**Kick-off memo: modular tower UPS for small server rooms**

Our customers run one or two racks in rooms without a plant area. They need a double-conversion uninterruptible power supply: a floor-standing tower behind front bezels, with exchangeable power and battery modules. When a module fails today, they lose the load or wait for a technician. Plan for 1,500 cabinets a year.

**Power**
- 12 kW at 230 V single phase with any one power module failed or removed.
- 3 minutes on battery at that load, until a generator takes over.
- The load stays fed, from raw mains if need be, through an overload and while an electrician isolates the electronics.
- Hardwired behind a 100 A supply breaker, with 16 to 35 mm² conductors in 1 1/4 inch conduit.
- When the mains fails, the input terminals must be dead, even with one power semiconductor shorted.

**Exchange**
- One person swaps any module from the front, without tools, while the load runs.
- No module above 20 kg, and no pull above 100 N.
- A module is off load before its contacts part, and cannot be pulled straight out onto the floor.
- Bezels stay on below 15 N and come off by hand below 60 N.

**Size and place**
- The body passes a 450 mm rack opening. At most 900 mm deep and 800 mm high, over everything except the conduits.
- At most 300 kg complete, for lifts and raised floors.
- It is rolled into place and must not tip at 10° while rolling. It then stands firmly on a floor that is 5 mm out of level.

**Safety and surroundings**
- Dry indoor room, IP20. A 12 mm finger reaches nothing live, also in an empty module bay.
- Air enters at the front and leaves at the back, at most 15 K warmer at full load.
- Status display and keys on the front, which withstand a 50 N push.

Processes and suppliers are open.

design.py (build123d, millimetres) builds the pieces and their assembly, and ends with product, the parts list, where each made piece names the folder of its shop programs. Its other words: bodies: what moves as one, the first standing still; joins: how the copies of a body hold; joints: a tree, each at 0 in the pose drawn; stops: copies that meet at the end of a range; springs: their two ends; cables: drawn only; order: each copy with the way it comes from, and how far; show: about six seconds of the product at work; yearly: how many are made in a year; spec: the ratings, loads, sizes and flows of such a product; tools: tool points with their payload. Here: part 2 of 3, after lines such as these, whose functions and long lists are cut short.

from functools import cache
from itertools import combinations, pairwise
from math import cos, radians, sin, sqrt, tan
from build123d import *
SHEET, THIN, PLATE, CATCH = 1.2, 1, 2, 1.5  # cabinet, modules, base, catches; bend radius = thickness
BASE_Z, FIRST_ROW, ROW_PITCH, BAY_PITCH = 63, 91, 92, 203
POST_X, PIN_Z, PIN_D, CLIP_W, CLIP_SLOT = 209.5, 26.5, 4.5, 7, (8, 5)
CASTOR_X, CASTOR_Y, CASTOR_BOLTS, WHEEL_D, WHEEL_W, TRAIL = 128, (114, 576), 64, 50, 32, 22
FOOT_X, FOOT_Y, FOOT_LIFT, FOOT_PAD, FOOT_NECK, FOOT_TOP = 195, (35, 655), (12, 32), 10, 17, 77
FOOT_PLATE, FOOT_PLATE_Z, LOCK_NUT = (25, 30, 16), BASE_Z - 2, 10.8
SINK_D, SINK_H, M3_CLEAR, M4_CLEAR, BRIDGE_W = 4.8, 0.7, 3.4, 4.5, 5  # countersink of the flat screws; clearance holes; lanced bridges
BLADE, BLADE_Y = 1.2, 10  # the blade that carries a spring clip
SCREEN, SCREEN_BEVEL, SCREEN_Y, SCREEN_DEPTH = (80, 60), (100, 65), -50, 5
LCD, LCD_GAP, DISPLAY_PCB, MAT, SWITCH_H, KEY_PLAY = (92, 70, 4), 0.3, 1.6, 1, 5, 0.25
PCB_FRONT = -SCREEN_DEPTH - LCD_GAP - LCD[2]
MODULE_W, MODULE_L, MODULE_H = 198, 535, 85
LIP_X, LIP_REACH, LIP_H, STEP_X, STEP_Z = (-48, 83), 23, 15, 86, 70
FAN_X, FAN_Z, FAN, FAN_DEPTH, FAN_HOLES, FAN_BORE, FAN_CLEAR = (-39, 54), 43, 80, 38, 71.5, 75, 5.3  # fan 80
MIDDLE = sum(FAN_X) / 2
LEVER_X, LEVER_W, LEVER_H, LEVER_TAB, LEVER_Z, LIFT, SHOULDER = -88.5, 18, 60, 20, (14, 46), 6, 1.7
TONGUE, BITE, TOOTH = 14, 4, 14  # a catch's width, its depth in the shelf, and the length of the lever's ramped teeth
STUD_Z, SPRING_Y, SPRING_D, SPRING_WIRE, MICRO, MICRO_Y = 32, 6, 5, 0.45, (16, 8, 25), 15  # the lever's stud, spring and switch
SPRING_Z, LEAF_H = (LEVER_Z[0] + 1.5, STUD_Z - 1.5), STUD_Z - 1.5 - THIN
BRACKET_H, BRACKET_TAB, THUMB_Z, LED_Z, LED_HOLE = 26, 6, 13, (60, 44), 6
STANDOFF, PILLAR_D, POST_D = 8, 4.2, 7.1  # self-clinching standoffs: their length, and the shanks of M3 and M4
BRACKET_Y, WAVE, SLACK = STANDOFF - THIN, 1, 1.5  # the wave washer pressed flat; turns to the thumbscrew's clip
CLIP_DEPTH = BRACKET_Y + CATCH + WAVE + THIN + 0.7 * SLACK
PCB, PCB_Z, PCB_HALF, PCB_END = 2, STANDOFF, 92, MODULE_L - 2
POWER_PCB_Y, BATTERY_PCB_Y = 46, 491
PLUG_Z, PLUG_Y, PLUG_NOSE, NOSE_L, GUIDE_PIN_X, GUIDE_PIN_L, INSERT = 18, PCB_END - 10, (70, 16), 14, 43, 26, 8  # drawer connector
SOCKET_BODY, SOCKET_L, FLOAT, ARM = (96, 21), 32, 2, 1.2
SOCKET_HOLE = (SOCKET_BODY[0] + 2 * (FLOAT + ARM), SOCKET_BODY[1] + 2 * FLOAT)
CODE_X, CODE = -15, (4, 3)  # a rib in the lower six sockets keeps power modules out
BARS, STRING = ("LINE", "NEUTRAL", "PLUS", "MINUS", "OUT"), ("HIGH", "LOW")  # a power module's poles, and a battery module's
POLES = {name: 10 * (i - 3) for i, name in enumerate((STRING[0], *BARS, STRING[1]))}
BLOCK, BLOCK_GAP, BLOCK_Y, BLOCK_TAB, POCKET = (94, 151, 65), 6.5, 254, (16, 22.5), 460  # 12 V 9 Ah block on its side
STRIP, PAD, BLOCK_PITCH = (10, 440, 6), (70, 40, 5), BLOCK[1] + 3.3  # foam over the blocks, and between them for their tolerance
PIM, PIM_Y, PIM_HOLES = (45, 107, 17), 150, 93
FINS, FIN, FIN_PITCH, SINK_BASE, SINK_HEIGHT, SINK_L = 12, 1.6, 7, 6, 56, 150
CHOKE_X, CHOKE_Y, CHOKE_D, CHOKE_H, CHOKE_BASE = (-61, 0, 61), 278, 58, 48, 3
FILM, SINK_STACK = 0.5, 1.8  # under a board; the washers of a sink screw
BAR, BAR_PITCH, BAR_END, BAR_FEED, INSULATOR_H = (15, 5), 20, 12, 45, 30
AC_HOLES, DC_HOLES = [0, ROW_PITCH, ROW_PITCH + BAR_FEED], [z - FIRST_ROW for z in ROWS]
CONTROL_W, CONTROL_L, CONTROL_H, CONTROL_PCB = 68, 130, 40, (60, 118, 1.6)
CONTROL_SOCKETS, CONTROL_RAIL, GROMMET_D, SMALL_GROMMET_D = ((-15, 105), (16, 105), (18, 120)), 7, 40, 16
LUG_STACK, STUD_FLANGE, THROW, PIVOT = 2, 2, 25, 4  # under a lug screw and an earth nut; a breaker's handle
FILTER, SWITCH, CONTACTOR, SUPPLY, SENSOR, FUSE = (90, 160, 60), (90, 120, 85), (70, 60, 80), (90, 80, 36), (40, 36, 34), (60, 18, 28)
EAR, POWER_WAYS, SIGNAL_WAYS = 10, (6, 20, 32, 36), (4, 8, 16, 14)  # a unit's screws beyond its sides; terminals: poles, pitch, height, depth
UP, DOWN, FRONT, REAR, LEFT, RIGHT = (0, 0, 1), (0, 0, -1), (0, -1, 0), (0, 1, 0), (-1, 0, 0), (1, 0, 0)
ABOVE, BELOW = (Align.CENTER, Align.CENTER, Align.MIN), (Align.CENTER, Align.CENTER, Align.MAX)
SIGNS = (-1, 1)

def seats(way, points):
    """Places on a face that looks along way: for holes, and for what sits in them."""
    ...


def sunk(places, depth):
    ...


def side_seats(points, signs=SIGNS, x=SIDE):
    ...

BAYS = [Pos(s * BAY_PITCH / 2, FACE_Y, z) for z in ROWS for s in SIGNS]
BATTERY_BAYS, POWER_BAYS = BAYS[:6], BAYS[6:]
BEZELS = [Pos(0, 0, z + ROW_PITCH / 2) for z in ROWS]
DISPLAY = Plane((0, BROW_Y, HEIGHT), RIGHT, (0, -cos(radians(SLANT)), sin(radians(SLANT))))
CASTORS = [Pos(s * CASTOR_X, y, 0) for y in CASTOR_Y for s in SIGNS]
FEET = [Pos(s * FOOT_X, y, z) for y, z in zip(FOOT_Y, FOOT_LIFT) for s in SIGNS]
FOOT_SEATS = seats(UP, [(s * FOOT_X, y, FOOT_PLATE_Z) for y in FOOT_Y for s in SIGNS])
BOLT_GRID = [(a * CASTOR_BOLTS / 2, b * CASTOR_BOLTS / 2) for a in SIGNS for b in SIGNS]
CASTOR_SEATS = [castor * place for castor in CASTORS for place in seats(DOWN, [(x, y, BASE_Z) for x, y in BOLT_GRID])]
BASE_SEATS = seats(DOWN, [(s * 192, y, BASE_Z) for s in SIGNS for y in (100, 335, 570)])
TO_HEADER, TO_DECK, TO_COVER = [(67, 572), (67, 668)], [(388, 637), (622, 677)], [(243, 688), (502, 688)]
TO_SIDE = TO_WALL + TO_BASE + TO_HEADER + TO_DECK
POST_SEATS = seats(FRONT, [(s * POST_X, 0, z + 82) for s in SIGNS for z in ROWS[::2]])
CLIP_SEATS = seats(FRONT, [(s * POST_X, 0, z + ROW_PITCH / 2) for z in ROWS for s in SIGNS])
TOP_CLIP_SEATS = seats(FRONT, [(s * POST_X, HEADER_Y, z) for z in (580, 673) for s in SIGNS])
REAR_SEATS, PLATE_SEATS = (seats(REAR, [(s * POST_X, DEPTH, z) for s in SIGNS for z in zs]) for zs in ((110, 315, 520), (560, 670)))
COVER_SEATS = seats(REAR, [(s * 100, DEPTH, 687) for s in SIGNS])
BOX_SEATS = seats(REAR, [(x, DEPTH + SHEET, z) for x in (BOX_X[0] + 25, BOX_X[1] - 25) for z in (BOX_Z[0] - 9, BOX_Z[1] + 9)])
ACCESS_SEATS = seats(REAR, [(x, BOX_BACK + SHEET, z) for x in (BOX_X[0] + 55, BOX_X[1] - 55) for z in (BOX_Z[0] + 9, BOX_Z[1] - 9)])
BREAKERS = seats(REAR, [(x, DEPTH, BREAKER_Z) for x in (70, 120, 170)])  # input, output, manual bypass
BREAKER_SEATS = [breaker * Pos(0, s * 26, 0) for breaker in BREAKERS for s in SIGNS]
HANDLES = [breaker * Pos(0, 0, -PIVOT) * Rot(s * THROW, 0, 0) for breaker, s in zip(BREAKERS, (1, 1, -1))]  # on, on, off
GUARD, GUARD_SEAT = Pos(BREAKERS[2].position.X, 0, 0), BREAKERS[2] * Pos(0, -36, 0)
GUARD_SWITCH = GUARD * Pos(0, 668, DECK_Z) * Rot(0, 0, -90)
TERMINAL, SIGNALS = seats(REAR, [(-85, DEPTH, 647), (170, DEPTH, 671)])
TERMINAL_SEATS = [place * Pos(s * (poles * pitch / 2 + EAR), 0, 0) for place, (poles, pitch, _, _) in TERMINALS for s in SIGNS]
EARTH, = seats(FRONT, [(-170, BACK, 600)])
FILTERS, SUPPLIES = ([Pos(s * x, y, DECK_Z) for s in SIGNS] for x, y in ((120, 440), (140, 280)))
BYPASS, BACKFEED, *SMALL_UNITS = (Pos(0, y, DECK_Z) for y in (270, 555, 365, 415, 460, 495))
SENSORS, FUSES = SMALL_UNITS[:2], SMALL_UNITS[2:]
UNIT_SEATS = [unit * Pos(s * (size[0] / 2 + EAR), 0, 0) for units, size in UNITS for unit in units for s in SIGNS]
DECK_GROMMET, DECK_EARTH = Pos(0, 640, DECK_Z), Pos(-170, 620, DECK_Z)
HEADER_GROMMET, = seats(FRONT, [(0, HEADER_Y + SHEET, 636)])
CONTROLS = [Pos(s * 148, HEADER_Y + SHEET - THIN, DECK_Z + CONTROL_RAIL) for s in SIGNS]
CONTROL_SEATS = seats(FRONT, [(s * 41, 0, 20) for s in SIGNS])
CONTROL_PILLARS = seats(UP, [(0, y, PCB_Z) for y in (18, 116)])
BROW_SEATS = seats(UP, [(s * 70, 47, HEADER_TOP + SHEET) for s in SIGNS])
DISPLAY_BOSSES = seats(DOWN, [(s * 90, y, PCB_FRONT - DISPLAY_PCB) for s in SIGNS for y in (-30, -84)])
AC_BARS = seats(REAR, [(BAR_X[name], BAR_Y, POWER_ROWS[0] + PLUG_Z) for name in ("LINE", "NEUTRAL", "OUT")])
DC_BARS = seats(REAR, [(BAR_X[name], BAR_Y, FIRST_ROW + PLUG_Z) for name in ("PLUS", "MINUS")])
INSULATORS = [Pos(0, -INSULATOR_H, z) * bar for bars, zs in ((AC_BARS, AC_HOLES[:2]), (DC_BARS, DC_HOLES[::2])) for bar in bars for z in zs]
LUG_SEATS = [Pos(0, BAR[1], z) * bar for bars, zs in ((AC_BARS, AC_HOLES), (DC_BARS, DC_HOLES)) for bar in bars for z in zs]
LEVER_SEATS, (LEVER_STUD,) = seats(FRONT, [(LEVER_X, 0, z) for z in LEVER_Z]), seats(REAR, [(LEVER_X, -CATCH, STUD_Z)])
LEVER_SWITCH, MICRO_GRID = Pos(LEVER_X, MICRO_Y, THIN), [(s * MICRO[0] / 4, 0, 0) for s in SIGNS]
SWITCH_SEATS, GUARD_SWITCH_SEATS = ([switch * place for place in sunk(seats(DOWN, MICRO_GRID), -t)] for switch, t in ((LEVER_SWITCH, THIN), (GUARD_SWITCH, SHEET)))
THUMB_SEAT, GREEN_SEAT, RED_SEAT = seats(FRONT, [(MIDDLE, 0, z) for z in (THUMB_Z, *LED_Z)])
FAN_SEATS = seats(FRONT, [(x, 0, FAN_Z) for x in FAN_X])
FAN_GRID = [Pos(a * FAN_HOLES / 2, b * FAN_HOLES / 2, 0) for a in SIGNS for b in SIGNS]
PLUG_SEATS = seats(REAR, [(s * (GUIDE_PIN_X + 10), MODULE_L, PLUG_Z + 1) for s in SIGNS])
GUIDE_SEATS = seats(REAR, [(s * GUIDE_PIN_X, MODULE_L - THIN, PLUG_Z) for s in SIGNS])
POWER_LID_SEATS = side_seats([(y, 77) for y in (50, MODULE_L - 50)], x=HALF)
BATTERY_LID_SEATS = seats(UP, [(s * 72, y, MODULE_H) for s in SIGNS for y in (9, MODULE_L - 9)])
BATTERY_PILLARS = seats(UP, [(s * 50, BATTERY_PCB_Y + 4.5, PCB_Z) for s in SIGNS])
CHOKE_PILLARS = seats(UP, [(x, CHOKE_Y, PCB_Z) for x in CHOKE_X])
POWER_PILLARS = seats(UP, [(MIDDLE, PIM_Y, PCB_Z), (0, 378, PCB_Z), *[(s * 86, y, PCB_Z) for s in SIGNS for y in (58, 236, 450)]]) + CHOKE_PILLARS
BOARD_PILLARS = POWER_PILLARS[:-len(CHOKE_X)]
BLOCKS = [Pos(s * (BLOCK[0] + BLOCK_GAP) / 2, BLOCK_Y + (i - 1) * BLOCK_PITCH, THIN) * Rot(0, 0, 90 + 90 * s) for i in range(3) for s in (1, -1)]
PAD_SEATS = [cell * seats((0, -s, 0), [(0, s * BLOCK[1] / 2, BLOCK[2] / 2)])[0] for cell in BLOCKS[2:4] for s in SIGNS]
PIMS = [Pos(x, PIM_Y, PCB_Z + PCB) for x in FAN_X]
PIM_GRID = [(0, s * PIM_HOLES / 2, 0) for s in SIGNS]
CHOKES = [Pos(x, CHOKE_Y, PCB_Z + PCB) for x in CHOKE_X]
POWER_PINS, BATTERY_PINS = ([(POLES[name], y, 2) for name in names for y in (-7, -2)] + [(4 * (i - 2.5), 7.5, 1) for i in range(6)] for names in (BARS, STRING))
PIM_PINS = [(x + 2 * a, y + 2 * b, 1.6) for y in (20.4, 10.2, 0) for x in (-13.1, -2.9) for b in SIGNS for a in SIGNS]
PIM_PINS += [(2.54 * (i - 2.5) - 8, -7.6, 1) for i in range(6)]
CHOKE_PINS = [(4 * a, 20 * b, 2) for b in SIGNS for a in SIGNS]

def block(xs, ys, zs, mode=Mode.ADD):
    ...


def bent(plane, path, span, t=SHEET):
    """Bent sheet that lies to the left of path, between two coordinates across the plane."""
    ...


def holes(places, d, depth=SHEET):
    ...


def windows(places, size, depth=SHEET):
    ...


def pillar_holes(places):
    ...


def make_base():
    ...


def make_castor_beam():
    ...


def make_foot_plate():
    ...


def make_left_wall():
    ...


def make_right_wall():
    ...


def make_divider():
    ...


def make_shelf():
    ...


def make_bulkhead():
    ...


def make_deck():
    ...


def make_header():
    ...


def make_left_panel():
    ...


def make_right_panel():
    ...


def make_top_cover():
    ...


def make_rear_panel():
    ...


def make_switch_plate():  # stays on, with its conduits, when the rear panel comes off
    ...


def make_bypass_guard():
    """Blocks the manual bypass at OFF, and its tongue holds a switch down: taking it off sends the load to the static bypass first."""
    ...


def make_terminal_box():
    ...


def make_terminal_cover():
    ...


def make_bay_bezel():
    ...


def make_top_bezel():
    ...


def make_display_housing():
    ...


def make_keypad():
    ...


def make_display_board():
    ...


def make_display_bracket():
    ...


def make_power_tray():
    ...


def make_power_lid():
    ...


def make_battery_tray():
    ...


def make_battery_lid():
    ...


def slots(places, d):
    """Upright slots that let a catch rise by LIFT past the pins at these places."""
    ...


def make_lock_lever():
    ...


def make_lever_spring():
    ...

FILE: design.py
def make_securing_bracket():
    front, shoulder, ear = -BRACKET_Y - CATCH, BRACKET_H - 4, TONGUE / 2 + 2
    half = [(TONGUE / 2, -BITE), (TONGUE / 2, 5), (ear, 5), (ear, 4), (28, 4), (28, 6), (13, 14), (13, shoulder)]
    with BuildPart() as bracket:
        with BuildSketch(Plane.XZ.offset(BRACKET_Y)) as plate:
            Polygon(*half, *[(-x, z) for x, z in half[::-1]], align=None)
            fillet(plate.vertices().filter_by(lambda v: not 3 < v.Y < 5.5 and v.Y < shoulder), 1.5)
        extrude(amount=CATCH)
        bent(Plane.YZ, [(3, BRACKET_H), (front, BRACKET_H), (front, shoulder - 1)], (-BRACKET_TAB / 2, BRACKET_TAB / 2), CATCH)
        for xs in ((-13, -5), (5, 13)):  # a finger lifts it by these
            bent(Plane.YZ, [(-BRACKET_Y, shoulder - 1), (-BRACKET_Y, BRACKET_H), (front - 8, BRACKET_H)], xs, CATCH)
        for xs in ((-28, -ear), (ear, 28)):
            bent(Plane.YZ, [(front - 8, 0.5), (-BRACKET_Y, 0.5), (-BRACKET_Y, 5)], xs, CATCH)
        slots([Pos(-MIDDLE, 0, 0) * THUMB_SEAT], 4.3)
    return bracket.part


def bare_board(xs, ys, places, t=PCB, drills=()):
    """places: its screws; drills: further holes, as (middles, pattern)."""
    with BuildPart() as board:
        block(xs, ys, (0, t))
        holes([Pos(0, 0, t - PCB_Z) * place for place in places], 3.2, t)
        for middles, pattern in drills:
            for d in {d for _, _, d in pattern}:
                holes([Pos(x + dx, y + dy, t) for x, y in middles for dx, dy, drill in pattern if drill == d], d, t)
    return board.part


def make_power_board():
    drills = [([(x, PIM_Y) for x in FAN_X], PIM_PINS + [(x, y, 4.3) for x, y, _ in PIM_GRID]), ([(x, CHOKE_Y) for x in CHOKE_X], CHOKE_PINS),
              ([(0, PLUG_Y)], POWER_PINS)]
    return bare_board((-PCB_HALF, PCB_HALF), (POWER_PCB_Y, PCB_END), POWER_PILLARS, drills=drills)


def make_battery_board():
    return bare_board((-PCB_HALF, PCB_HALF), (BATTERY_PCB_Y, PCB_END), BATTERY_PILLARS, drills=[([(0, PLUG_Y)], BATTERY_PINS)])


def make_control_board():
    w, length, t = CONTROL_PCB
    return bare_board((-w / 2, w / 2), (8, 8 + length), CONTROL_PILLARS, t)


def make_control_tray():
    with BuildPart() as tray:
        bent(Plane.YZ, [(0, CONTROL_H), (0, 0), (CONTROL_L, 0)], (-CONTROL_W / 2, CONTROL_W / 2), THIN)
        block((-47, 47), (0, THIN), (4, CONTROL_H))
        holes(CONTROL_SEATS, M4_CLEAR, THIN)
        pillar_holes(CONTROL_PILLARS)
    return tray.part


def sink_profile():
    half = ((FINS - 1) * FIN_PITCH + FIN) / 2
    fins = [-half + i * FIN_PITCH for i in range(FINS)]
    comb = [point for x in fins for point in ((x, SINK_BASE), (x, SINK_HEIGHT), (x + FIN, SINK_HEIGHT), (x + FIN, SINK_BASE))]
    return [(half, 0), (-half, 0), *comb[1:-1]][::-1]


def make_heat_sink():
    with BuildPart() as sink:
        with BuildSketch(Plane.XZ):
            Polygon(*sink_profile(), align=None)
        extrude(amount=SINK_L / 2, both=True)
        holes(seats(DOWN, PIM_GRID), 4, SINK_BASE)
    return sink.part


def make_insulating_film():
    with BuildPart() as film:
        with BuildSketch():
            with Locations((0, (POWER_PCB_Y - 4 + PCB_END - 2) / 2)):
                RectangleRounded(2 * PCB_HALF + 8, PCB_END - POWER_PCB_Y + 2, 2)
        extrude(amount=FILM)
        holes([Pos(0, 0, FILM - PCB_Z) * place for place in POWER_PILLARS], PILLAR_D + 1, FILM)
    return film.part


def foam(size):
    """Drawn free; it is squeezed by a third."""
    with BuildPart() as piece:
        Box(*size, align=BELOW)
        fillet(piece.edges().filter_by(Axis.Z), 1)
    return piece.part


def make_foam_strip():
    return foam(STRIP)


def make_foam_pad():
    return foam(PAD)


def busbar(zs, bolted):
    with BuildPart() as bar:
        block((-BAR[0] / 2, BAR[0] / 2), (BAR_END, -zs[-1] - BAR_END), (0, BAR[1]))
        for z in zs:
            holes([Pos(0, -z, BAR[1])], 5.5 if z in bolted else 5, BAR[1])  # over an insulator, or tapped M5
    return bar.part


def make_ac_busbar():
    return busbar(AC_HOLES, AC_HOLES[:2])

def make_battery_busbar():
    return busbar(DC_HOLES, DC_HOLES[::2])


# Bought parts
def turned(*profile):
    """A round part from its half section, as (radius, z)."""
    with BuildPart() as part:
        with BuildSketch(Plane.XZ):
            Polygon(*profile, align=None)
        revolve(axis=Axis.Z)
    return part.part


def ring(bore, d, z0, z1):
    return turned((bore / 2, z0), (d / 2, z0), (d / 2, z1), (bore / 2, z1))


def crossed(blank, size):
    """A screw with a cross recess in its head."""
    with BuildPart() as screw:
        add(blank)
        for outline in ((size, size / 4), (size / 4, size)):
            windows([Pos(0, 0, blank.bounding_box().max.Z)], outline, size / 2)
    return screw.part


def pan_screw(d, length, head, height, point=0.4):
    r = head / 2
    return crossed(turned((0, -length), (max(d / 2 - point, 0.3), -length), (d / 2, point - length), (d / 2, 0), (r, 0), (r, 0.45 * height), (0.6 * r, height), (0, height)), 0.9 * d)


def make_flat_screw():
    return crossed(turned((0, -5), (1.5, -5), (1.5, -SINK_H), (M3_CLEAR / 2, -SINK_H), (SINK_D / 2, 0), (0, 0)), 2.4)

def hexagon(flats, height, bore=0, shank=None):
    with BuildPart() as part:
        with BuildSketch():
            RegularPolygon(flats / 2, 6, major_radius=False)
        extrude(amount=height)
        if bore:
            Hole(bore / 2)
        if shank:
            Cylinder(shank[0] / 2, shank[1], align=BELOW)
    return part.part


def make_thumbscrew(length=8, groove=None):
    with BuildPart() as screw:
        Cylinder(5, 10, align=ABOVE)
        chamfer(screw.edges().sort_by(Axis.Z)[-1], 0.8)
        with Locations((0, 0, 4)), PolarLocations(5, 12):
            Cylinder(0.5, 6, align=ABOVE, mode=Mode.SUBTRACT)
        Cylinder(2, length, align=BELOW)
        if groove:
            add(ring(3.2, 5, -groove - 0.65, -groove), mode=Mode.SUBTRACT)
    return screw.part


def make_retaining_clip():
    with BuildPart() as clip:
        add(ring(3.2, 7, 0, 0.6))
        block((0, 4), (-1.35, 1.35), (0, 0.6), Mode.SUBTRACT)
    return clip.part


def make_micro_switch():  # drawn pressed; its leaf rises by 2.5 when it is let go
    w, depth, h = MICRO
    with BuildPart() as switch:
        Box(*MICRO, align=ABOVE)
        holes(seats(DOWN, MICRO_GRID), 3, 6)
        bent(Plane.XZ, [(w / 4, LEAF_H), (-2, LEAF_H), (1 - w / 2, h - 0.5)], (-depth / 4, depth / 4), 0.3)
    return switch.part


def make_castor_plate():
    with BuildPart() as plate:
        with BuildSketch(Plane.XY.offset(BASE_Z)):
            RectangleRounded(CASTOR_BOLTS + 18, CASTOR_BOLTS + 18, 8)
            with Locations(*BOLT_GRID):
                Circle(3.3, mode=Mode.SUBTRACT)
        extrude(amount=-3)
        add(turned((0, 60), (0, 51), (9, 51), (9, 52.4), (6, 52.4), (6, 55.5), (26, 55.5), (26, 60)))  # race and king pin
    return plate.part


def make_castor_fork():
    axle, cheek, top = (TRAIL, WHEEL_D / 2), WHEEL_W / 2 + 0.5, 55.5
    with BuildPart() as fork:
        with BuildSketch(Plane.XZ) as outline:
            Polygon((-29, top), (-29, top - 3), (TRAIL + 12, -3), (TRAIL + 12, top), align=None)
            fillet(outline.vertices().sort_by(Axis.Y)[0], 12)
        extrude(amount=cheek + 3, both=True)
        with BuildSketch(Plane.XZ):
            with Locations((TRAIL + 1, 9)):
                RectangleRounded(21, top - 9, 10, align=(Align.CENTER, Align.MIN))
            with Locations((TRAIL + 1, top)):
                Rectangle(21, 20, align=(Align.CENTER, Align.MAX))
        extrude(amount=cheek + 5, both=True)
        block((-40, 40), (-cheek, cheek), (0, top - 3), Mode.SUBTRACT)
        holes([Pos(0, 0, top)], 12.2, 3)
        with BuildSketch(Plane.XZ):
            with Locations(axle):
                Circle(5)
        extrude(amount=cheek + 7, both=True)
    return fork.part


def make_castor_wheel():
    with BuildPart() as wheel:
        Cylinder(WHEEL_D / 2, WHEEL_W, rotation=(90, 0, 0))
        chamfer(wheel.edges().filter_by(GeomType.CIRCLE), 2)
        Cylinder(5.05, WHEEL_W, rotation=(90, 0, 0), mode=Mode.SUBTRACT)
    return wheel.part


def make_levelling_foot():
    with BuildPart() as foot:
        Cylinder(20, FOOT_PAD, align=ABOVE)
        chamfer(foot.edges().filter_by(GeomType.CIRCLE), 1)
        add(Pos(0, 0, FOOT_PAD) * hexagon(17, FOOT_NECK - FOOT_PAD))
        Cylinder(6, FOOT_TOP, align=ABOVE)  # M12
    return foot.part


def make_bezel_clip():
    """A U whose barbs bite into the blade, and two wings that are squeezed by 0.45 as they leave the slot."""
    t, jaw, slot, nose = 0.3, BLADE / 2 + 0.15, CLIP_SLOT[1] / 2, -BLADE_Y
    barbs = [(jaw - bite, z + dz) for z in (0, -5) for bite, dz in ((0, 0), (0.3, -1), (0, -1))]
    wing = [(jaw + 2 * t, nose - t), (slot + 0.45, -SHEET - 1), (slot - 0.4, -0.3)]
    half = [(0, nose), (jaw, nose), *barbs[::-1], (jaw, 3), (jaw + t, 3), (jaw + t, nose), *[(y - t, z) for y, z in wing[1:]], *wing[::-1], (0, nose - t)]
    with BuildPart() as clip:
        with BuildSketch(Plane.YZ):
            Polygon(*half[::-1], align=None)
            mirror(about=Plane.YZ)
        extrude(amount=CLIP_W / 2, both=True)
    return clip.part


def make_fan_frame():
    with BuildPart() as frame:
        with BuildSketch():
            RectangleRounded(FAN, FAN, 4)
            Circle(38, mode=Mode.SUBTRACT)
            with Locations(*FAN_GRID):
                Circle(2.15, mode=Mode.SUBTRACT)
        extrude(amount=-FAN_DEPTH)
        with BuildSketch(Plane.XY.offset(-FAN_DEPTH)):
            Circle(16)
            Rectangle(78, 3)
            Rectangle(3, 78)
        extrude(amount=4)
        add(turned((0, -8), (0, -34), (1.5, -34), (1.5, -8)))
    return frame.part


def make_fan_rotor():
    with BuildPart() as rotor:
        with Locations((0, 0, -17)), PolarLocations(25, 7):
            Box(22, 24, 1.2, rotation=(55, 0, 0))
        add(turned((0, -2), (0, -7.9), (1.55, -7.9), (1.55, -33.8), (17, -33.8), (17, -2)))
    return rotor.part


def make_fan_guard():
    reach, wire = FAN_HOLES / sqrt(2), 1.6
    with BuildPart() as guard:
        for d in (14, 28, 42, 56, 70):  # square wire
            add(ring(d - wire, d + wire, 1.2, 1.2 + wire))
        for angle in (45, -45):
            Box(2 * reach - 5, wire, wire, rotation=(0, 0, angle), align=ABOVE)
        with Locations(*FAN_GRID):
            add(ring(FAN_CLEAR, 8, 0, 2))
    return guard.part


def make_plug(kind):
    (w, h), nose, x = PLUG_NOSE, MODULE_L + NOSE_L, GUIDE_PIN_X + 15
    with BuildPart() as plug:
        block((-x, x), (2 * PLUG_Y - PCB_END, MODULE_L - THIN), (PCB_Z + PCB, PLUG_Z + 10))
        block((-w / 2, w / 2), (PCB_END, nose), (PLUG_Z - h / 2, PLUG_Z + h / 2))
        chamfer(plug.edges().group_by(Axis.Y)[-1], 1.5)
        if kind == "Battery":
            windows(seats(REAR, [(CODE_X, nose, PLUG_Z + h / 2)]), (CODE[0] + 1, 2 * CODE[1] + 1), NOSE_L - 4)
        holes(sunk(PLUG_SEATS, THIN), 3, INSERT)  # each side's two inserts are one brass piece, which earths the tray through the guide pin
        holes(GUIDE_SEATS, 4, INSERT)
    return plug.part


def make_guide_pin():  # the earth contact; it is 12 into the socket before the plug's nose enters
    neck, tip = 6, THIN + GUIDE_PIN_L
    with BuildPart() as pin:
        add(hexagon(5, neck, shank=(4, INSERT - 2)))
        add(turned((0, neck), (3, neck), (3, tip - 4), (0.75, tip), (0, tip)))
    return pin.part


def make_socket(kind):
    (w, h), face, edge = SOCKET_BODY, MODULE_L + SHEET, SOCKET_HOLE[0] / 2
    mouth, floor, back = seats(FRONT, [(0, y, PLUG_Z) for y in (face - 1, face + NOSE_L, MODULE_L + SOCKET_L)])
    with BuildPart() as socket:
        block((-edge - 4, edge + 4), (face - 1, face), (PLUG_Z - 15, PLUG_Z + 15))
        block((-w / 2, w / 2), (face, MODULE_L + SOCKET_L), (PLUG_Z - h / 2, PLUG_Z + h / 2))
        windows([mouth], (PLUG_NOSE[0] + 0.6, PLUG_NOSE[1] + 0.6), NOSE_L + 1)
        chamfer(socket.faces().sort_by(Axis.Y)[0].inner_wires()[0].edges(), 1.5)
        if kind == "Battery":
            with Locations(floor * Pos(CODE_X, PLUG_NOSE[1] / 2, 0)):
                Box(CODE[0], 2 * CODE[1], 8, align=ABOVE)
        with Locations(*[mouth * Pos(s * GUIDE_PIN_X, 0, 0) for s in SIGNS]):
            add(turned((0, 0), (0, -GUIDE_PIN_L - 1), (3.1, -GUIDE_PIN_L - 1), (3.1, -2), (5, 0)), mode=Mode.SUBTRACT)
        arm = [(edge, 0.2), (edge, SHEET + 0.1), (edge + 0.8, SHEET + 0.1), (edge, 5), (edge, 24), (w / 2, 24), (w / 2, 22), (edge - ARM, 22), (edge - ARM, 0.2)]
        for s in SIGNS:  # the locking arms are sprung against the cut-out, and stay there as the body floats between them
            with BuildSketch(Plane.XY.offset(PLUG_Z)):
                Polygon(*[(s * x, face + y) for x, y in arm][::s], align=None)
            extrude(amount=4, both=True)
        with Locations(*[back * Pos(x, 0, 0) for x in POLES.values()]):
            Cylinder(2.5, 6, align=BELOW)
    return socket.part


def make_battery_block():
    w, length, h = BLOCK
    with BuildPart() as cell:
        Box(w, length, h, align=ABOVE)
        fillet(cell.edges(), 2)
        with Locations(*[(w / 2, length / 2 - BLOCK_TAB[0], h / 2 + s * BLOCK_TAB[1]) for s in SIGNS]):
            Box(9, 10, 6.35)  # 6.35 tabs
    return cell.part


def make_transistor_module():
    with BuildPart() as module:
        Box(*PIM, align=ABOVE)  # without its pins and the paste under its sink
        with Locations(*PIM_GRID):
            Hole(2.75)
    return module.part


def make_choke():
    with BuildPart() as choke:
        add(ring(18, CHOKE_D, CHOKE_BASE, CHOKE_H))
        chamfer(choke.edges().filter_by(GeomType.CIRCLE).group_by(Axis.Z)[-1], 5)
        add(ring(M3_CLEAR, CHOKE_D - 4, 0, CHOKE_BASE))
    return choke.part


def footed(size, studs):
    """A boxed unit on a plate with two screw holes, and terminal studs on its top."""
    with BuildPart() as unit:
        Box(size[0] + 2 * EAR + 14, size[1], PLATE, align=ABOVE)
        Box(*size, align=ABOVE)
        holes([Pos(s * (size[0] / 2 + EAR), 0, PLATE) for s in SIGNS], M4_CLEAR, PLATE)
        with Locations(*[(x, y, size[2]) for x, y in studs]):
            Cylinder(3, 8, align=ABOVE)
    return unit.part


def corners(size, inset):
    return [(a * (size[0] / 2 - inset), b * (size[1] / 2 - inset)) for b in (1, -1) for a in SIGNS]


FILTER_STUDS, SUPPLY_STUDS, SENSOR_STUDS, CONTACTOR_STUDS = corners(FILTER, 20), corners(SUPPLY, 15), corners(SENSOR, 8), corners(CONTACTOR, 14)
SWITCH_STUDS, FUSE_STUDS = [(-25, 45), (25, 45), (0, -45)], [(s * 22, 0) for s in SIGNS]


def ways(poles, pitch):
    return [pitch * (i - (poles - 1) / 2) for i in range(poles)]


def make_terminals(poles, pitch, height, depth):
    """Through the plate: screw clamps outside, whose wires come from below, and the factory's leads inside."""
    w = poles * pitch
    with BuildPart() as terminals:
        Box(w + 2 * EAR + 10, height, PLATE, align=ABOVE)
        Box(w, height, depth, align=ABOVE)
        Box(w, height / 2, 8, align=BELOW)
        holes([Pos(s * (w / 2 + EAR), 0, PLATE) for s in SIGNS], M4_CLEAR, PLATE)
        holes(seats(REAR, [(x, height / 2, depth / 2) for x in ways(poles, pitch)]), 0.55 * pitch, 0.75 * height)
        holes([Pos(x, height / 8, depth) for x in ways(poles, pitch)], 0.4 * pitch, depth / 8)
        with Locations(*[(x, 0, -8) for x in ways(poles, pitch)]):
            Cylinder(0.15 * pitch, 0.7 * pitch, align=BELOW)
    return terminals.part


def make_breaker():
    with BuildPart() as breaker:
        block((-19, 19), (-32, 32), (-SHEET, -50))
        block((-14.5, 14.5), (-14.5, 14.5), (-SHEET, 2))
        windows([Pos(0, 0, 2)], (20.4, 2 * ((PIVOT + 2) * tan(radians(THROW)) + 3 / cos(radians(THROW)))), PIVOT + 7.5)
        with Locations((0, 0, -PIVOT)):
            Cylinder(1.5, 22, rotation=(0, 90, 0))
        holes([Pos(0, s * 26, -SHEET) for s in SIGNS], 3, 8)
        with Locations(*[(0, s * 22, -50) for s in SIGNS]):
            Cylinder(3, 10, align=BELOW)
    return breaker.part


def make_breaker_handle():
    with BuildPart() as handle:
        Box(20, 6, 18, align=ABOVE)
        Cylinder(5, 20, rotation=(0, 90, 0))
        Cylinder(1.55, 20, rotation=(0, 90, 0), mode=Mode.SUBTRACT)
    return handle.part


def make_grommet(hole):
    r = hole / 2
    return turned((r - 3, -SHEET - 2), (r + 3, -SHEET - 2), (r + 3, -SHEET), (r, -SHEET), (r, 0), (r + 3, 0), (r + 3, 2), (r - 3, 2))


def make_lamp():
    r, back = LED_HOLE / 2 - 0.05, -THIN - 0.1
    with BuildPart() as lamp:
        add(turned((0, -6), (r, -6), (r, 0), (r + 0.8, 0), (r + 0.8, 0.8), (2.5, 0.8), (2.2, 2.2), (1.2, 3.1), (0, 3.3)))
        for s in SIGNS:  # locking tabs
            with BuildSketch(Plane.XZ):
                Polygon(*[(s * x, z) for x, z in ((r - 0.3, back), (r + 0.4, back), (r - 0.3, -5))][::s], align=None)
            extrude(amount=1, both=True)
    return lamp.part


def make_lcd():
    with BuildPart() as lcd:
        Box(*LCD, align=ABOVE)
    return lcd.part


def each(outer, inner, piece):
    return [a * b * piece for a in outer for b in inner]


if __name__ == "__main__":
    here, display = [Location()], [DISPLAY.location]
    flat_screw, thumbscrew = make_flat_screw(), make_thumbscrew()
    m3, m4, pillar, post = pan_screw(3, 6, 5.6, 2.4), pan_screw(4, 6, 8, 3.1), ring(3, PILLAR_D, 0, STANDOFF), ring(4, POST_D, 0, STANDOFF)
    lamp, micro_switch, transistor_module = make_lamp(), make_micro_switch(), make_transistor_module()
    shoulder_screw = crossed(turned((0, -9), (1.5, -9), (1.5, 0), (2, 0), (2, SHOULDER), (3.5, SHOULDER), (3.5, 3.2), (0, 3.2)), 2.4)
    insulator = turned((0, 10), (2, 10), (2, 0), (8, 0), (8, INSULATOR_H), (2.5, INSULATOR_H), (2.5, 20), (0, 20))
    lug_screw = Pos(0, 0, LUG_STACK) * pan_screw(5, 14, 9.5, 3.7) + ring(0, 11, 0, LUG_STACK)
    sink_screw = Pos(0, 0, SINK_STACK) * pan_screw(4, 30, 8, 3.1) + ring(0, 9, 0, SINK_STACK)
    earth_stud, earths = turned((0, 0), (7.5, 0), (7.5, STUD_FLANGE), (4, STUD_FLANGE), (4, 18), (0, 18)), [EARTH, DECK_EARTH]
    thumb_head = THUMB_SEAT * Pos(0, 0, BRACKET_Y + CATCH + WAVE)
    assembly = Compound(children=[
        Location() * make_base(),  # Base-1
        *each(here, [Pos(0, y, 0) for y in CASTOR_Y], make_castor_beam()),  # Castor beam
        *each(here, FOOT_SEATS, make_foot_plate()),  # Foot plate
        *each(here, CASTORS, make_castor_plate()),  # Castor plate
        *each(here, CASTORS, make_castor_fork()),  # Castor fork
        *each(CASTORS, [Pos(TRAIL, 0, WHEEL_D / 2)], make_castor_wheel()),  # Castor wheel
        *each(here, sunk(CASTOR_SEATS, -3), hexagon(10, 4, shank=(6, 16))),  # Castor bolt
        *each(sunk(CASTOR_SEATS, 2 * PLATE), [Rot(180, 0, 0)], hexagon(10, 7, 6)),  # Castor nut
        *each(here, FEET, make_levelling_foot()),  # Levelling foot
        *each(FEET, [Pos(0, 0, FOOT_NECK)], hexagon(18, LOCK_NUT, 12)),  # Lock nut
        Location() * make_left_wall(),  # Left wall-1
        Location() * make_right_wall(),  # Right wall-1
        Location() * make_divider(),  # Divider-1
        *each(here, BAYS, make_shelf()),  # Shelf
        Location() * make_bulkhead(),  # Bulkhead-1
        Location() * make_deck(),  # Deck-1
        Location() * make_header(),  # Header-1
        *each(here, BASE_SEATS, m4),  # Base screw
        *each(here, BATTERY_BAYS, make_socket("Battery")),  # Battery bay socket
        *each(here, POWER_BAYS, make_socket("Power")),  # Power bay socket
        *each(here, sunk(INSULATORS, SHEET), ring(0, 4, 0, 10)),  # Insulator stud
        *each(here, INSULATORS, insulator),  # Insulator
        *each(here, AC_BARS, make_ac_busbar()),  # AC busbar
        *each(here, DC_BARS, make_battery_busbar()),  # Battery busbar
        *each(here, LUG_SEATS, lug_screw),  # Lug screw
        *each(here, FILTERS, footed(FILTER, FILTER_STUDS)),  # Mains filter
        BYPASS * footed(SWITCH, SWITCH_STUDS),  # Static bypass-1
        BACKFEED * footed(CONTACTOR, CONTACTOR_STUDS),  # Backfeed contactor-1
        *each(here, SUPPLIES, footed(SUPPLY, SUPPLY_STUDS)),  # Control supply
        *each(here, SENSORS, footed(SENSOR, SENSOR_STUDS)),  # Sensing transformer
        *each(here, FUSES, footed(FUSE, FUSE_STUDS)),  # Fuse holder
        *each(here, sunk(UNIT_SEATS, -PLATE), m4),  # Unit screw
        *each(here, earths, earth_stud),  # Earth stud
        *each(here, sunk(earths, -STUD_FLANGE), ring(8.4, 15, 0, 0.8)),  # Toothed washer
        *each(here, sunk(earths, -STUD_FLANGE - 0.8), hexagon(13, 6.8, 8)),  # Earth nut
        DECK_GROMMET * make_grommet(GROMMET_D),  # Grommet-1
        HEADER_GROMMET * make_grommet(SMALL_GROMMET_D),  # Small grommet-1
        *each(here, CONTROLS, make_control_tray()),  # Control tray
        *each(CONTROLS, [Pos(0, 0, PCB_Z)], make_control_board()),  # Control board
        *each(CONTROLS, sunk(CONTROL_PILLARS, PCB_Z), pillar),  # Control pillar
        *each(CONTROLS, sunk(CONTROL_PILLARS, -CONTROL_PCB[2]), m3),  # Control board screw
        *each(CONTROLS, CONTROL_SEATS, thumbscrew),  # Control thumbscrew
        Location() * make_left_panel(),  # Left panel-1
        Location() * make_right_panel(),  # Right panel-1
        Location() * make_top_cover(),  # Top cover-1
        *each(here, side_seats(TO_SIDE), flat_screw),  # Panel screw
        *each(here, side_seats(TO_COVER), flat_screw),  # Cover screw
        *each(here, POST_SEATS, m3),  # Post screw
        Location() * make_rear_panel(),  # Rear panel-1

        *each(here, REAR_SEATS, m4),  # Rear screw
        Location() * make_switch_plate(),  # Switch plate-1
        *each(here, PLATE_SEATS + COVER_SEATS, m4),  # Plate screw
        *each(here, BREAKERS, make_breaker()),  # Breaker
        *each(here, HANDLES, make_breaker_handle()),  # Breaker handle

        *each(here, BREAKER_SEATS, m3),  # Breaker screw
        GUARD * make_bypass_guard(),  # Bypass guard-1
        GUARD_SEAT * Pos(0, 0, -SHEET) * post,  # Guard post-1
        GUARD_SEAT * Pos(0, 0, STANDOFF) * thumbscrew,  # Guard screw-1
        GUARD_SWITCH * micro_switch,  # Guard switch-1
        *each(here, GUARD_SWITCH_SEATS, flat_screw),  # Guard switch screw
        TERMINAL * make_terminals(*POWER_WAYS),  # Terminal block-1
        SIGNALS * make_terminals(*SIGNAL_WAYS),  # Signal terminals-1
        *each(here, sunk(TERMINAL_SEATS, -PLATE), m4),  # Terminal block screw
        Location() * make_terminal_box(),  # Terminal box-1
        *each(here, BOX_SEATS, m4),  # Box screw
        Location() * make_terminal_cover(),  # Terminal cover-1
        *each(here, ACCESS_SEATS, flat_screw),  # Access screw
        *each(display, here, make_display_bracket()),  # Display bracket
        *each(here, BROW_SEATS, m4),  # Bracket screw
        *each(display, here, make_display_housing()),  # Display housing
        *each(display, here, make_keypad()),  # Keypad
        *each(display, [Pos(0, SCREEN_Y, PCB_FRONT)], make_lcd()),  # LCD screen
        *each(display, [Pos(0, 0, PCB_FRONT - DISPLAY_PCB)], make_display_board()),  # Display board
        *each(display, sunk(DISPLAY_BOSSES, -SHEET), pan_screw(2.9, 9.5, 5.5, 2.4, 2.3)),  # Display screw
        *each(BATTERY_BAYS, here, make_battery_tray()),  # Battery tray
        *each(BATTERY_BAYS, here, make_battery_lid()),  # Battery lid
        *each(BATTERY_BAYS, BLOCKS, make_battery_block()),  # Battery block
        *each(BATTERY_BAYS, [Pos(s * (STEP_X + STRIP[0] / 2 + 1), BLOCK_Y, STEP_Z) for s in SIGNS], make_foam_strip()),  # Foam strip
        *each(BATTERY_BAYS, PAD_SEATS, make_foam_pad()),  # Foam pad
        *each(BATTERY_BAYS, [Pos(0, 0, PCB_Z)], make_battery_board()),  # Battery board
        *each(BATTERY_BAYS, sunk(BATTERY_PILLARS, PCB_Z), pillar),  # Battery pillar
        *each(BATTERY_BAYS, sunk(BATTERY_PILLARS, -PCB), m3),  # Battery board screw
        *each(BATTERY_BAYS, BATTERY_LID_SEATS, flat_screw),  # Lid screw
        *each(POWER_BAYS, here, make_power_tray()),  # Power tray
        *each(POWER_BAYS, here, make_power_lid()),  # Power lid
        *each(POWER_BAYS, POWER_LID_SEATS, flat_screw),  # Lid screw
        *each(POWER_BAYS, [Pos(0, 0, THIN)], make_insulating_film()),  # Insulating film
        *each(POWER_BAYS, [Pos(0, 0, PCB_Z)], make_power_board()),  # Power board
        *each(POWER_BAYS, sunk(POWER_PILLARS, PCB_Z), pillar),  # Power pillar
        *each(POWER_BAYS, sunk(BOARD_PILLARS, -PCB), m3),  # Power board screw
        *each(POWER_BAYS, PIMS[:1], transistor_module),  # Rectifier
        *each(POWER_BAYS, PIMS[1:], transistor_module),  # Inverter
        *each(POWER_BAYS, sunk(PIMS, -PIM[2]), make_heat_sink()),  # Heat sink
        *each(POWER_BAYS, [pim * place for pim in sunk(PIMS, PCB) for place in seats(DOWN, PIM_GRID)], sink_screw),  # Sink screw
        *each(POWER_BAYS, CHOKES, make_choke()),  # Choke
        *each(POWER_BAYS, sunk(CHOKE_PILLARS, -PCB - CHOKE_BASE), pan_screw(3, 10, 5.6, 2.4)),  # Choke screw
        *each(POWER_BAYS, sunk(FAN_SEATS, THIN), make_fan_frame()),  # Fan
        *each(POWER_BAYS, sunk(FAN_SEATS, THIN), make_fan_rotor()),  # Fan rotor
        *each(POWER_BAYS, FAN_SEATS, make_fan_guard()),  # Fan guard
        *each(POWER_BAYS, [fan * spot for fan in sunk(FAN_SEATS, -2) for spot in FAN_GRID], pan_screw(5, 13, 8, 3, 1.5)),  # Fan screw
        *each(BATTERY_BAYS, here, make_plug("Battery")),  # Battery module plug
        *each(POWER_BAYS, here, make_plug("Power")),  # Power module plug
        *each(BAYS, GUIDE_SEATS, make_guide_pin()),  # Guide pin
        *each(BAYS, PLUG_SEATS, flat_screw),  # Plug screw
        *each(BAYS, [GREEN_SEAT], lamp),  # Green LED
        *each(BAYS, [RED_SEAT], lamp),  # Red LED
        *each(BAYS, [Pos(LEVER_X, 0, 0)], make_lock_lever()),  # Lock lever
        *each(BAYS, LEVER_SEATS, shoulder_screw),  # Shoulder screw
        *each(BAYS, [LEVER_STUD], ring(0, 3, 0, 20)),  # Lever stud
        *each(BAYS, [Pos(LEVER_X, SPRING_Y, SPRING_Z[0])], make_lever_spring()),  # Lever spring
        *each(BAYS, [LEVER_SWITCH], micro_switch),  # Ready switch
        *each(BAYS, SWITCH_SEATS, flat_screw),  # Switch screw
        *each(BAYS, sunk([THUMB_SEAT], THIN), post),  # Bracket seat
        *each(BAYS, [Pos(MIDDLE, 0, 0)], make_securing_bracket()),  # Securing bracket
        *each(BAYS, [thumb_head], ring(5, 8, -WAVE, 0)),  # Wave washer
        *each(BAYS, [thumb_head], make_thumbscrew(14, CLIP_DEPTH)),  # Thumbscrew
        *each(BAYS, sunk([thumb_head], CLIP_DEPTH + 0.6), make_retaining_clip()),  # Retaining clip
        *each(here, BEZELS, make_bay_bezel()),  # Bay bezel
        Location() * make_top_bezel(),  # Top bezel-1
        *each(here, CLIP_SEATS + TOP_CLIP_SEATS, make_bezel_clip()),  # Bezel clip
    ])


def some(name, count, group=0):
    """The names of one group of copies."""
    return [f"{name}-{group * count + i + 1}" for i in range(count)]


def put(copies, way=UP, travel=30):
    return {"put": copies.split(", ") if isinstance(copies, str) else copies, "from": way, "travel": travel}


def group(name, steps):
    return {"group": name, "steps": steps}


def made(name, material, finish):
    return {name: {"folder": name.lower().replace(" ", "_"), "material": material, "finish": finish}}


def bought(name, what, finish=None, material=None, grams=None, **more):
    words = {"bought": what, "finish": finish, "material": material, "grams": grams, **more}
    return {name: {key: value for key, value in words.items() if value}}


def thread(male, d, pitch, z0, z1, x=0, y=0):
    return {"male": male, "d": d, "pitch": pitch, "from": [x, y, z0], "to": [x, y, z1]}


def at(place, *point):
    return tuple((place * Pos(point or (0, 0, 0))).position)


def cable(d, colour, points, body="frame", place=Location()):
    spots = [Vector(at(place, *p)) for p in points]
    ways = [(b - a).normalized() for a, b in zip([spots[0], *spots], [*spots[1:], spots[-1]])]
    return {"d": d, "finish": f"{colour} plastic", "through": [[body, tuple(p), tuple(way)] for p, way in zip(spots, ways)]}


def joint(name, kind, on, place, axis, travel=None, **more):
    return {"name": name, "type": kind, "on": on, "moves": name, "at": at(place), "axis": axis, **({"range": travel} if travel else {}), **more}


GALVANISED, STEEL, STRONG, BLEND = "galvanised steel DX51D", "steel DC01", "structural steel S355", "PC-ABS V0"
ZINC, PAINT, PLASTIC, BLACK = "zinc steel", "#454547 paint", "#414143 plastic", "black plastic"
FLAT_SCREW = dict(what="M3x5 undercut countersunk screw, head 4.8", material="steel", grams=0.3, threads=[thread(True, 3, 0.5, -SINK_H, -5)])
THUMBSCREW = dict(what="M4x8 captive knurled thumbscrew", finish=ZINC, material="steel", grams=6, threads=[thread(True, 4, 0.7, 0, -8)])
MICRO_SWITCH = dict(what="hinge-lever micro switch, changeover, 30 V 3 A, 0.5 N", finish=BLACK, material="PBT-GF30 V0", grams=5,
                    threads=[thread(False, 3, 0.5, 0, 6, x) for x, _, _ in MICRO_GRID])
CASTOR = "swivel plate castor 50 x 32, 150 kg"
SOCKET = "snap-in drawer connector socket, 7 x 50 A + earth + 6 signals, float 2"
PLUG = "right-angle drawer connector plug with earthed guide pins, shrouded poles of 50 A and 6 signals, one of them short"
EAR_THREADS = [{"male": False, "d": d, "pitch": pitch, "from": at(seat), "to": at(seat, 0, 0, -INSERT)}
               for d, pitch, places in ((3, 0.5, sunk(PLUG_SEATS, THIN)), (4, 0.7, GUIDE_SEATS)) for seat in places]
BREAKER = "panel circuit breaker switch 250 V 100 A with auxiliary contact"
INDICATOR = "snap-in LED indicator with leads, 20 mA, for a 6 mm hole"
FAN_UNIT = "fan 80 x 38 12 V 12 W 70 CFM 200 Pa with tacho and speed input"
COLOURS, GREEN_YELLOW = dict(zip(BARS, ("brown", "blue", "red", "black", "grey"))), "#7fae2a"

pieces = {
    **made("Base", STEEL, "#232324 paint"), **made("Keypad", "silicone", "#b9bbbd plastic"), **made("Heat sink", "aluminium 6063-T6", "aluminium"),
    **made("Foot plate", "mild steel S235", "#232324 paint"), **made("Lever spring", "spring steel", "steel"),
    **made("Insulating film", "PC V0", BLACK), **made("Foam strip", "foam", "black foam"), **made("Foam pad", "foam", "black foam"),
    **{name: words for names, material, finish in (
        ("Castor beam, Left wall, Right wall, Divider, Shelf, Bulkhead, Deck, Header, Display bracket, Control tray", GALVANISED, ZINC),
        ("Power tray, Power lid, Battery tray, Battery lid", GALVANISED, ZINC),
        ("Left panel, Right panel, Top cover, Rear panel, Switch plate, Bypass guard, Terminal box, Terminal cover", STEEL, PAINT),
        ("Lock lever, Securing bracket", STRONG, ZINC),
        ("Bay bezel, Top bezel, Display housing", BLEND, PLASTIC),
        ("AC busbar, Battery busbar", "copper", "tin"),
        ("Power board, Battery board, Control board, Display board", "FR4", "green plastic"),
    ) for one in names.split(", ") for name, words in made(one, material, finish).items()},
    **{name: {"bought": what} for names, what in (
        ("Base screw, Unit screw, Rear screw, Plate screw, Terminal block screw, Box screw, Bracket screw", "ISO7045 M4x6"),
        ("Post screw, Breaker screw, Control board screw, Battery board screw, Power board screw", "ISO7045 M3x6"), ("Choke screw", "ISO7045 M3x10"),
        ("Control pillar, Battery pillar, Power pillar", "STANDOFF M3x8"), ("Bracket seat, Guard post", "STANDOFF M4x8"),
        ("Insulator stud", "STUD M4x10"), ("Lever stud", "STUD M3x20"), ("Retaining clip", "DIN6799 3.2"),
        ("Display screw", "TAPPING 2.9x9.5"), ("Castor bolt", "ISO4017 M6x16"),
        ("Lock nut", "ISO4032 M12"), ("Earth nut", "ISO4032 M8"), ("Castor nut", "ISO7040 M6"),
    ) for name in names.split(", ")},
    **{name: words for names, finish in (("Panel screw, Cover screw, Access screw", "blackened steel"), ("Lid screw, Plug screw, Switch screw, Guard switch screw", ZINC))
       for one in names.split(", ") for name, words in bought(one, finish=finish, **FLAT_SCREW).items()},
    **bought("Thumbscrew", "M4x14 knurled thumbscrew with a groove for its clip", ZINC, "steel", 6, threads=[thread(True, 4, 0.7, 0, -CLIP_DEPTH)]),
    **bought("Control thumbscrew", **THUMBSCREW), **bought("Guard screw", **THUMBSCREW),
    **bought("Ready switch", **MICRO_SWITCH), **bought("Guard switch", **MICRO_SWITCH),
    **bought("Sink screw", "M4x30 pan head screw with captive conical spring washer and plain washer", ZINC, "steel", 4.5, threads=[thread(True, 4, 0.7, 0, SINK_STACK - 30)]),
    **bought("Lug screw", "M5x14 terminal screw with captive spring washer", ZINC, "steel", 4, threads=[thread(True, 5, 0.8, 0, LUG_STACK - 14)]),
    **bought("Shoulder screw", "M3 shoulder screw with locking patch, shoulder 4 x 1.7", ZINC, "steel", 1, threads=[thread(True, 3, 0.5, 0, -9)]),
    **bought("Wave washer", "crest-to-crest wave spring washer 5 x 8, five turns of 0.2, free 2.8, 7 N at 2", "steel", "spring steel", 0.1, flexible=True),
    **bought("Toothed washer", "DIN 6798 A toothed washer M8", ZINC, "spring steel", 0.8),
    **bought("Earth stud", "flanged weld stud M8x16", "steel", "steel", 9, threads=[thread(True, 8, 1.25, STUD_FLANGE, 18)]),
    **bought("Levelling foot", "levelling foot M12x60, pad 40, 500 kg", ZINC, "steel", 160, threads=[thread(True, 12, 1.75, FOOT_NECK, FOOT_TOP)]),
    **bought("Castor plate", CASTOR, ZINC, "steel", 220), **bought("Castor fork", CASTOR, ZINC, "steel", 180), **bought("Castor wheel", CASTOR, "#2c2c2d plastic", "PA6", 70),
    **bought("Bezel clip", "barbed spring steel panel clip, holds a 1.2 blade with 100 N, leaves an 8 x 5 slot at 11 N", "blackened steel", "spring steel", 0.5, flexible=True),
    **bought("Battery bay socket", f"{SOCKET}, with coding rib", BLACK, "PBT-GF30 V0", 110), **bought("Power bay socket", SOCKET, BLACK, "PBT-GF30 V0", 110),
    **bought("Battery module plug", f"{PLUG}, 2 poles, slotted", BLACK, "PBT-GF30 V0", 80, threads=EAR_THREADS),
    **bought("Power module plug", f"{PLUG}, 5 poles", BLACK, "PBT-GF30 V0", 80, threads=EAR_THREADS),
    **bought("Guide pin", "earth guide pin 6 x 27, M4 stud with locking patch", "nickel", "brass", 6, threads=[thread(True, 4, 0.7, 0, 2 - INSERT)]),
    **bought("Insulator", "standoff insulator 16 x 30, M4 and M5 inserts, 1000 V", "#8c2a1e plastic", "bakelite", 14,
             threads=[thread(False, 4, 0.7, 0, 10), thread(False, 5, 0.8, INSULATOR_H, 20)]),
    **bought("Mains filter", "EMI filter 250 V 100 A", ZINC, "steel", 2200),
    **bought("Static bypass", "thyristor switch 250 V 125 A with its cooler", "aluminium", "aluminium", 1600),
    **bought("Backfeed contactor", "contactor 250 V 125 A, normally open, 3 mm gap, coil 12 V 3 W", "#d8d8d2 plastic", "PA6-GF30 V0", 650),
    **bought("Control supply", "enclosed power supply 230 V to 12 V 50 W, reinforced isolation, ORing diode", ZINC, "aluminium", 280),
    **bought("Sensing transformer", "safety isolating transformer 230 V to 6 V, 1.5 VA", BLACK, "PA6-GF30 V0", 130),
    **bought("Fuse holder", "enclosed fuse holder 500 V with a 2 A 10 x 38 fuse", "#d8d8d2 plastic", "PA6-GF30 V0", 55),
    **bought("Breaker handle", BREAKER, BLACK, "bakelite", 5),
    **bought("Breaker", BREAKER, BLACK, "bakelite", 200, threads=[thread(False, 3, 0.5, -SHEET, -SHEET - 8, y=s * 26) for s in SIGNS]),
    **bought("Terminal block", "through-panel terminal block 6 x 35 mm2 600 V 125 A", BLACK, "PA6 V0", 480),  # earth, line and neutral, in and out
    **bought("Signal terminals", "through-panel terminal block 4 x 2.5 mm2", "green plastic", "PA6 V0", 20),  # emergency power off, with its link; shutdown contact
    **bought("Grommet", "open grommet 40 x 34", "black rubber", "rubber EPDM", 5), **bought("Small grommet", "open grommet 16 x 10", "black rubber", "rubber EPDM", 1),
    **bought("LCD screen", "backlit LCD module 320 x 240, 3.3 V 0.4 W", "#b5cdf7 plastic", "glass", 55),
    **bought("Green LED", INDICATOR, "green plastic", "PA6 V0", 0.5), **bought("Red LED", INDICATOR, "red plastic", "PA6 V0", 0.5),
    **bought("Battery block", "sealed lead-acid battery 12 V 9 Ah, 151 x 65 x 94", "#303032 plastic", "ABS V0", 2450),
    **bought("Rectifier", "intelligent power module, two IGBT legs with drivers and sensors, 1200 V 75 A, 155 W", "white plastic", "PBT-GF30 V0", 180),
    **bought("Inverter", "intelligent power module, two IGBT legs with drivers and sensors, 1200 V 75 A, 155 W", "white plastic", "PBT-GF30 V0", 180),
    **bought("Choke", "toroidal choke 500 uH 45 A", "copper", "copper", 600),
    **bought("Fan", FAN_UNIT, BLACK, "PBT-GF30 V0", 120), **bought("Fan rotor", FAN_UNIT, BLACK, "PBT-GF30 V0", 60),
    **bought("Fan screw", "thread-forming fan screw 5x13 for a 4.3 hole", ZINC, "steel", 1.8, threads=[thread(True, 5, -2, 0, -13)]),
    **bought("Fan guard", "wire finger guard 80", "chrome", "steel", 14),
}

bodies, joints, joins, stops, springs, cables = {"frame": []}, [], [], [], [], []

# Castors and feet: a foot is turned down until it bears, and its nut is run up against the base
TURNS = 360 / 1.75
for i, (castor, foot, lift) in enumerate(zip(CASTORS, FEET, sorted(FOOT_LIFT * 2)), 1):
    bodies |= {f"swivel {i}": [f"Castor fork-{i}"], f"wheel {i}": [f"Castor wheel-{i}"], f"foot {i}": [f"Levelling foot-{i}"], f"nut {i}": [f"Lock nut-{i}"]}
    joints += [joint(f"swivel {i}", "hinge", "frame", castor, UP), joint(f"wheel {i}", "hinge", f"swivel {i}", castor * Pos(TRAIL, 0, WHEEL_D / 2), REAR),
               joint(f"foot {i}", "screw", "frame", foot, DOWN, [0, lift * TURNS], pitch=1.75),  # to the floor; it turns on and lifts the cabinet by up to 8
               joint(f"nut {i}", "screw", f"foot {i}", foot, UP, [0, (FOOT_PLATE_Z - FOOT_NECK - LOCK_NUT) * TURNS], pitch=1.75, after={f"foot {i}": lift * TURNS})]
    joins += [[f"Foot plate-{i}", "Base-1", "weld"]]

# Breakers: input and output are on; the manual bypass is off, and moves only once its guard is away
bodies |= {"guard": ["Bypass guard-1"], "guard screw": ["Guard screw-1"]}
joints += [joint("guard screw", "screw", "frame", GUARD_SEAT, REAR, [0, 12 * 360], pitch=0.7, comes_out=True),
           joint("guard", "slide", "frame", GUARD_SEAT, REAR, [0, 60], comes_out=True, after={"guard screw": 12 * 360}, holds_by=["Guard screw-1", "Bypass guard-1"])]
for i, (handle, travel) in enumerate(zip(HANDLES, ([-2 * THROW, 0], [-2 * THROW, 0], [0, 2 * THROW])), 1):
    bodies[f"breaker {i}"] = [f"Breaker handle-{i}"]
    joints += [joint(f"breaker {i}", "hinge", "frame", handle, RIGHT, travel, holds_by=[f"Breaker handle-{i}", f"Breaker-{i}"])]
joints[-1]["after"] = {"guard screw": 12 * 360, "guard": 60}

# Bezels: the clips catch behind the posts, and their sloped backs let a pull free them
for name, piece, clips in [*[(f"bezel {i + 1}", f"Bay bezel-{i + 1}", some("Bezel clip", 2, i)) for i in range(5)], ("top bezel", "Top bezel-1", some("Bezel clip", 14)[10:])]:
    bodies[name] = [piece, *clips]
    joints += [joint(name, "slide", "frame", Location(), FRONT, [0, 620], comes_out=True, holds_by=[clips[0], "Left panel-1"])]
    joins += [[clip, piece, "clamp"] for clip in clips]

# Modules. The lever springs into its seat only when the module is home, and its switch, in series with the plug's short pin, puts the module on line.
# The bracket stays where it is put, by its wave washer. A module only rests on its shelf; it stops two thirds out, and is lifted by 2 to come out further.
modules = []
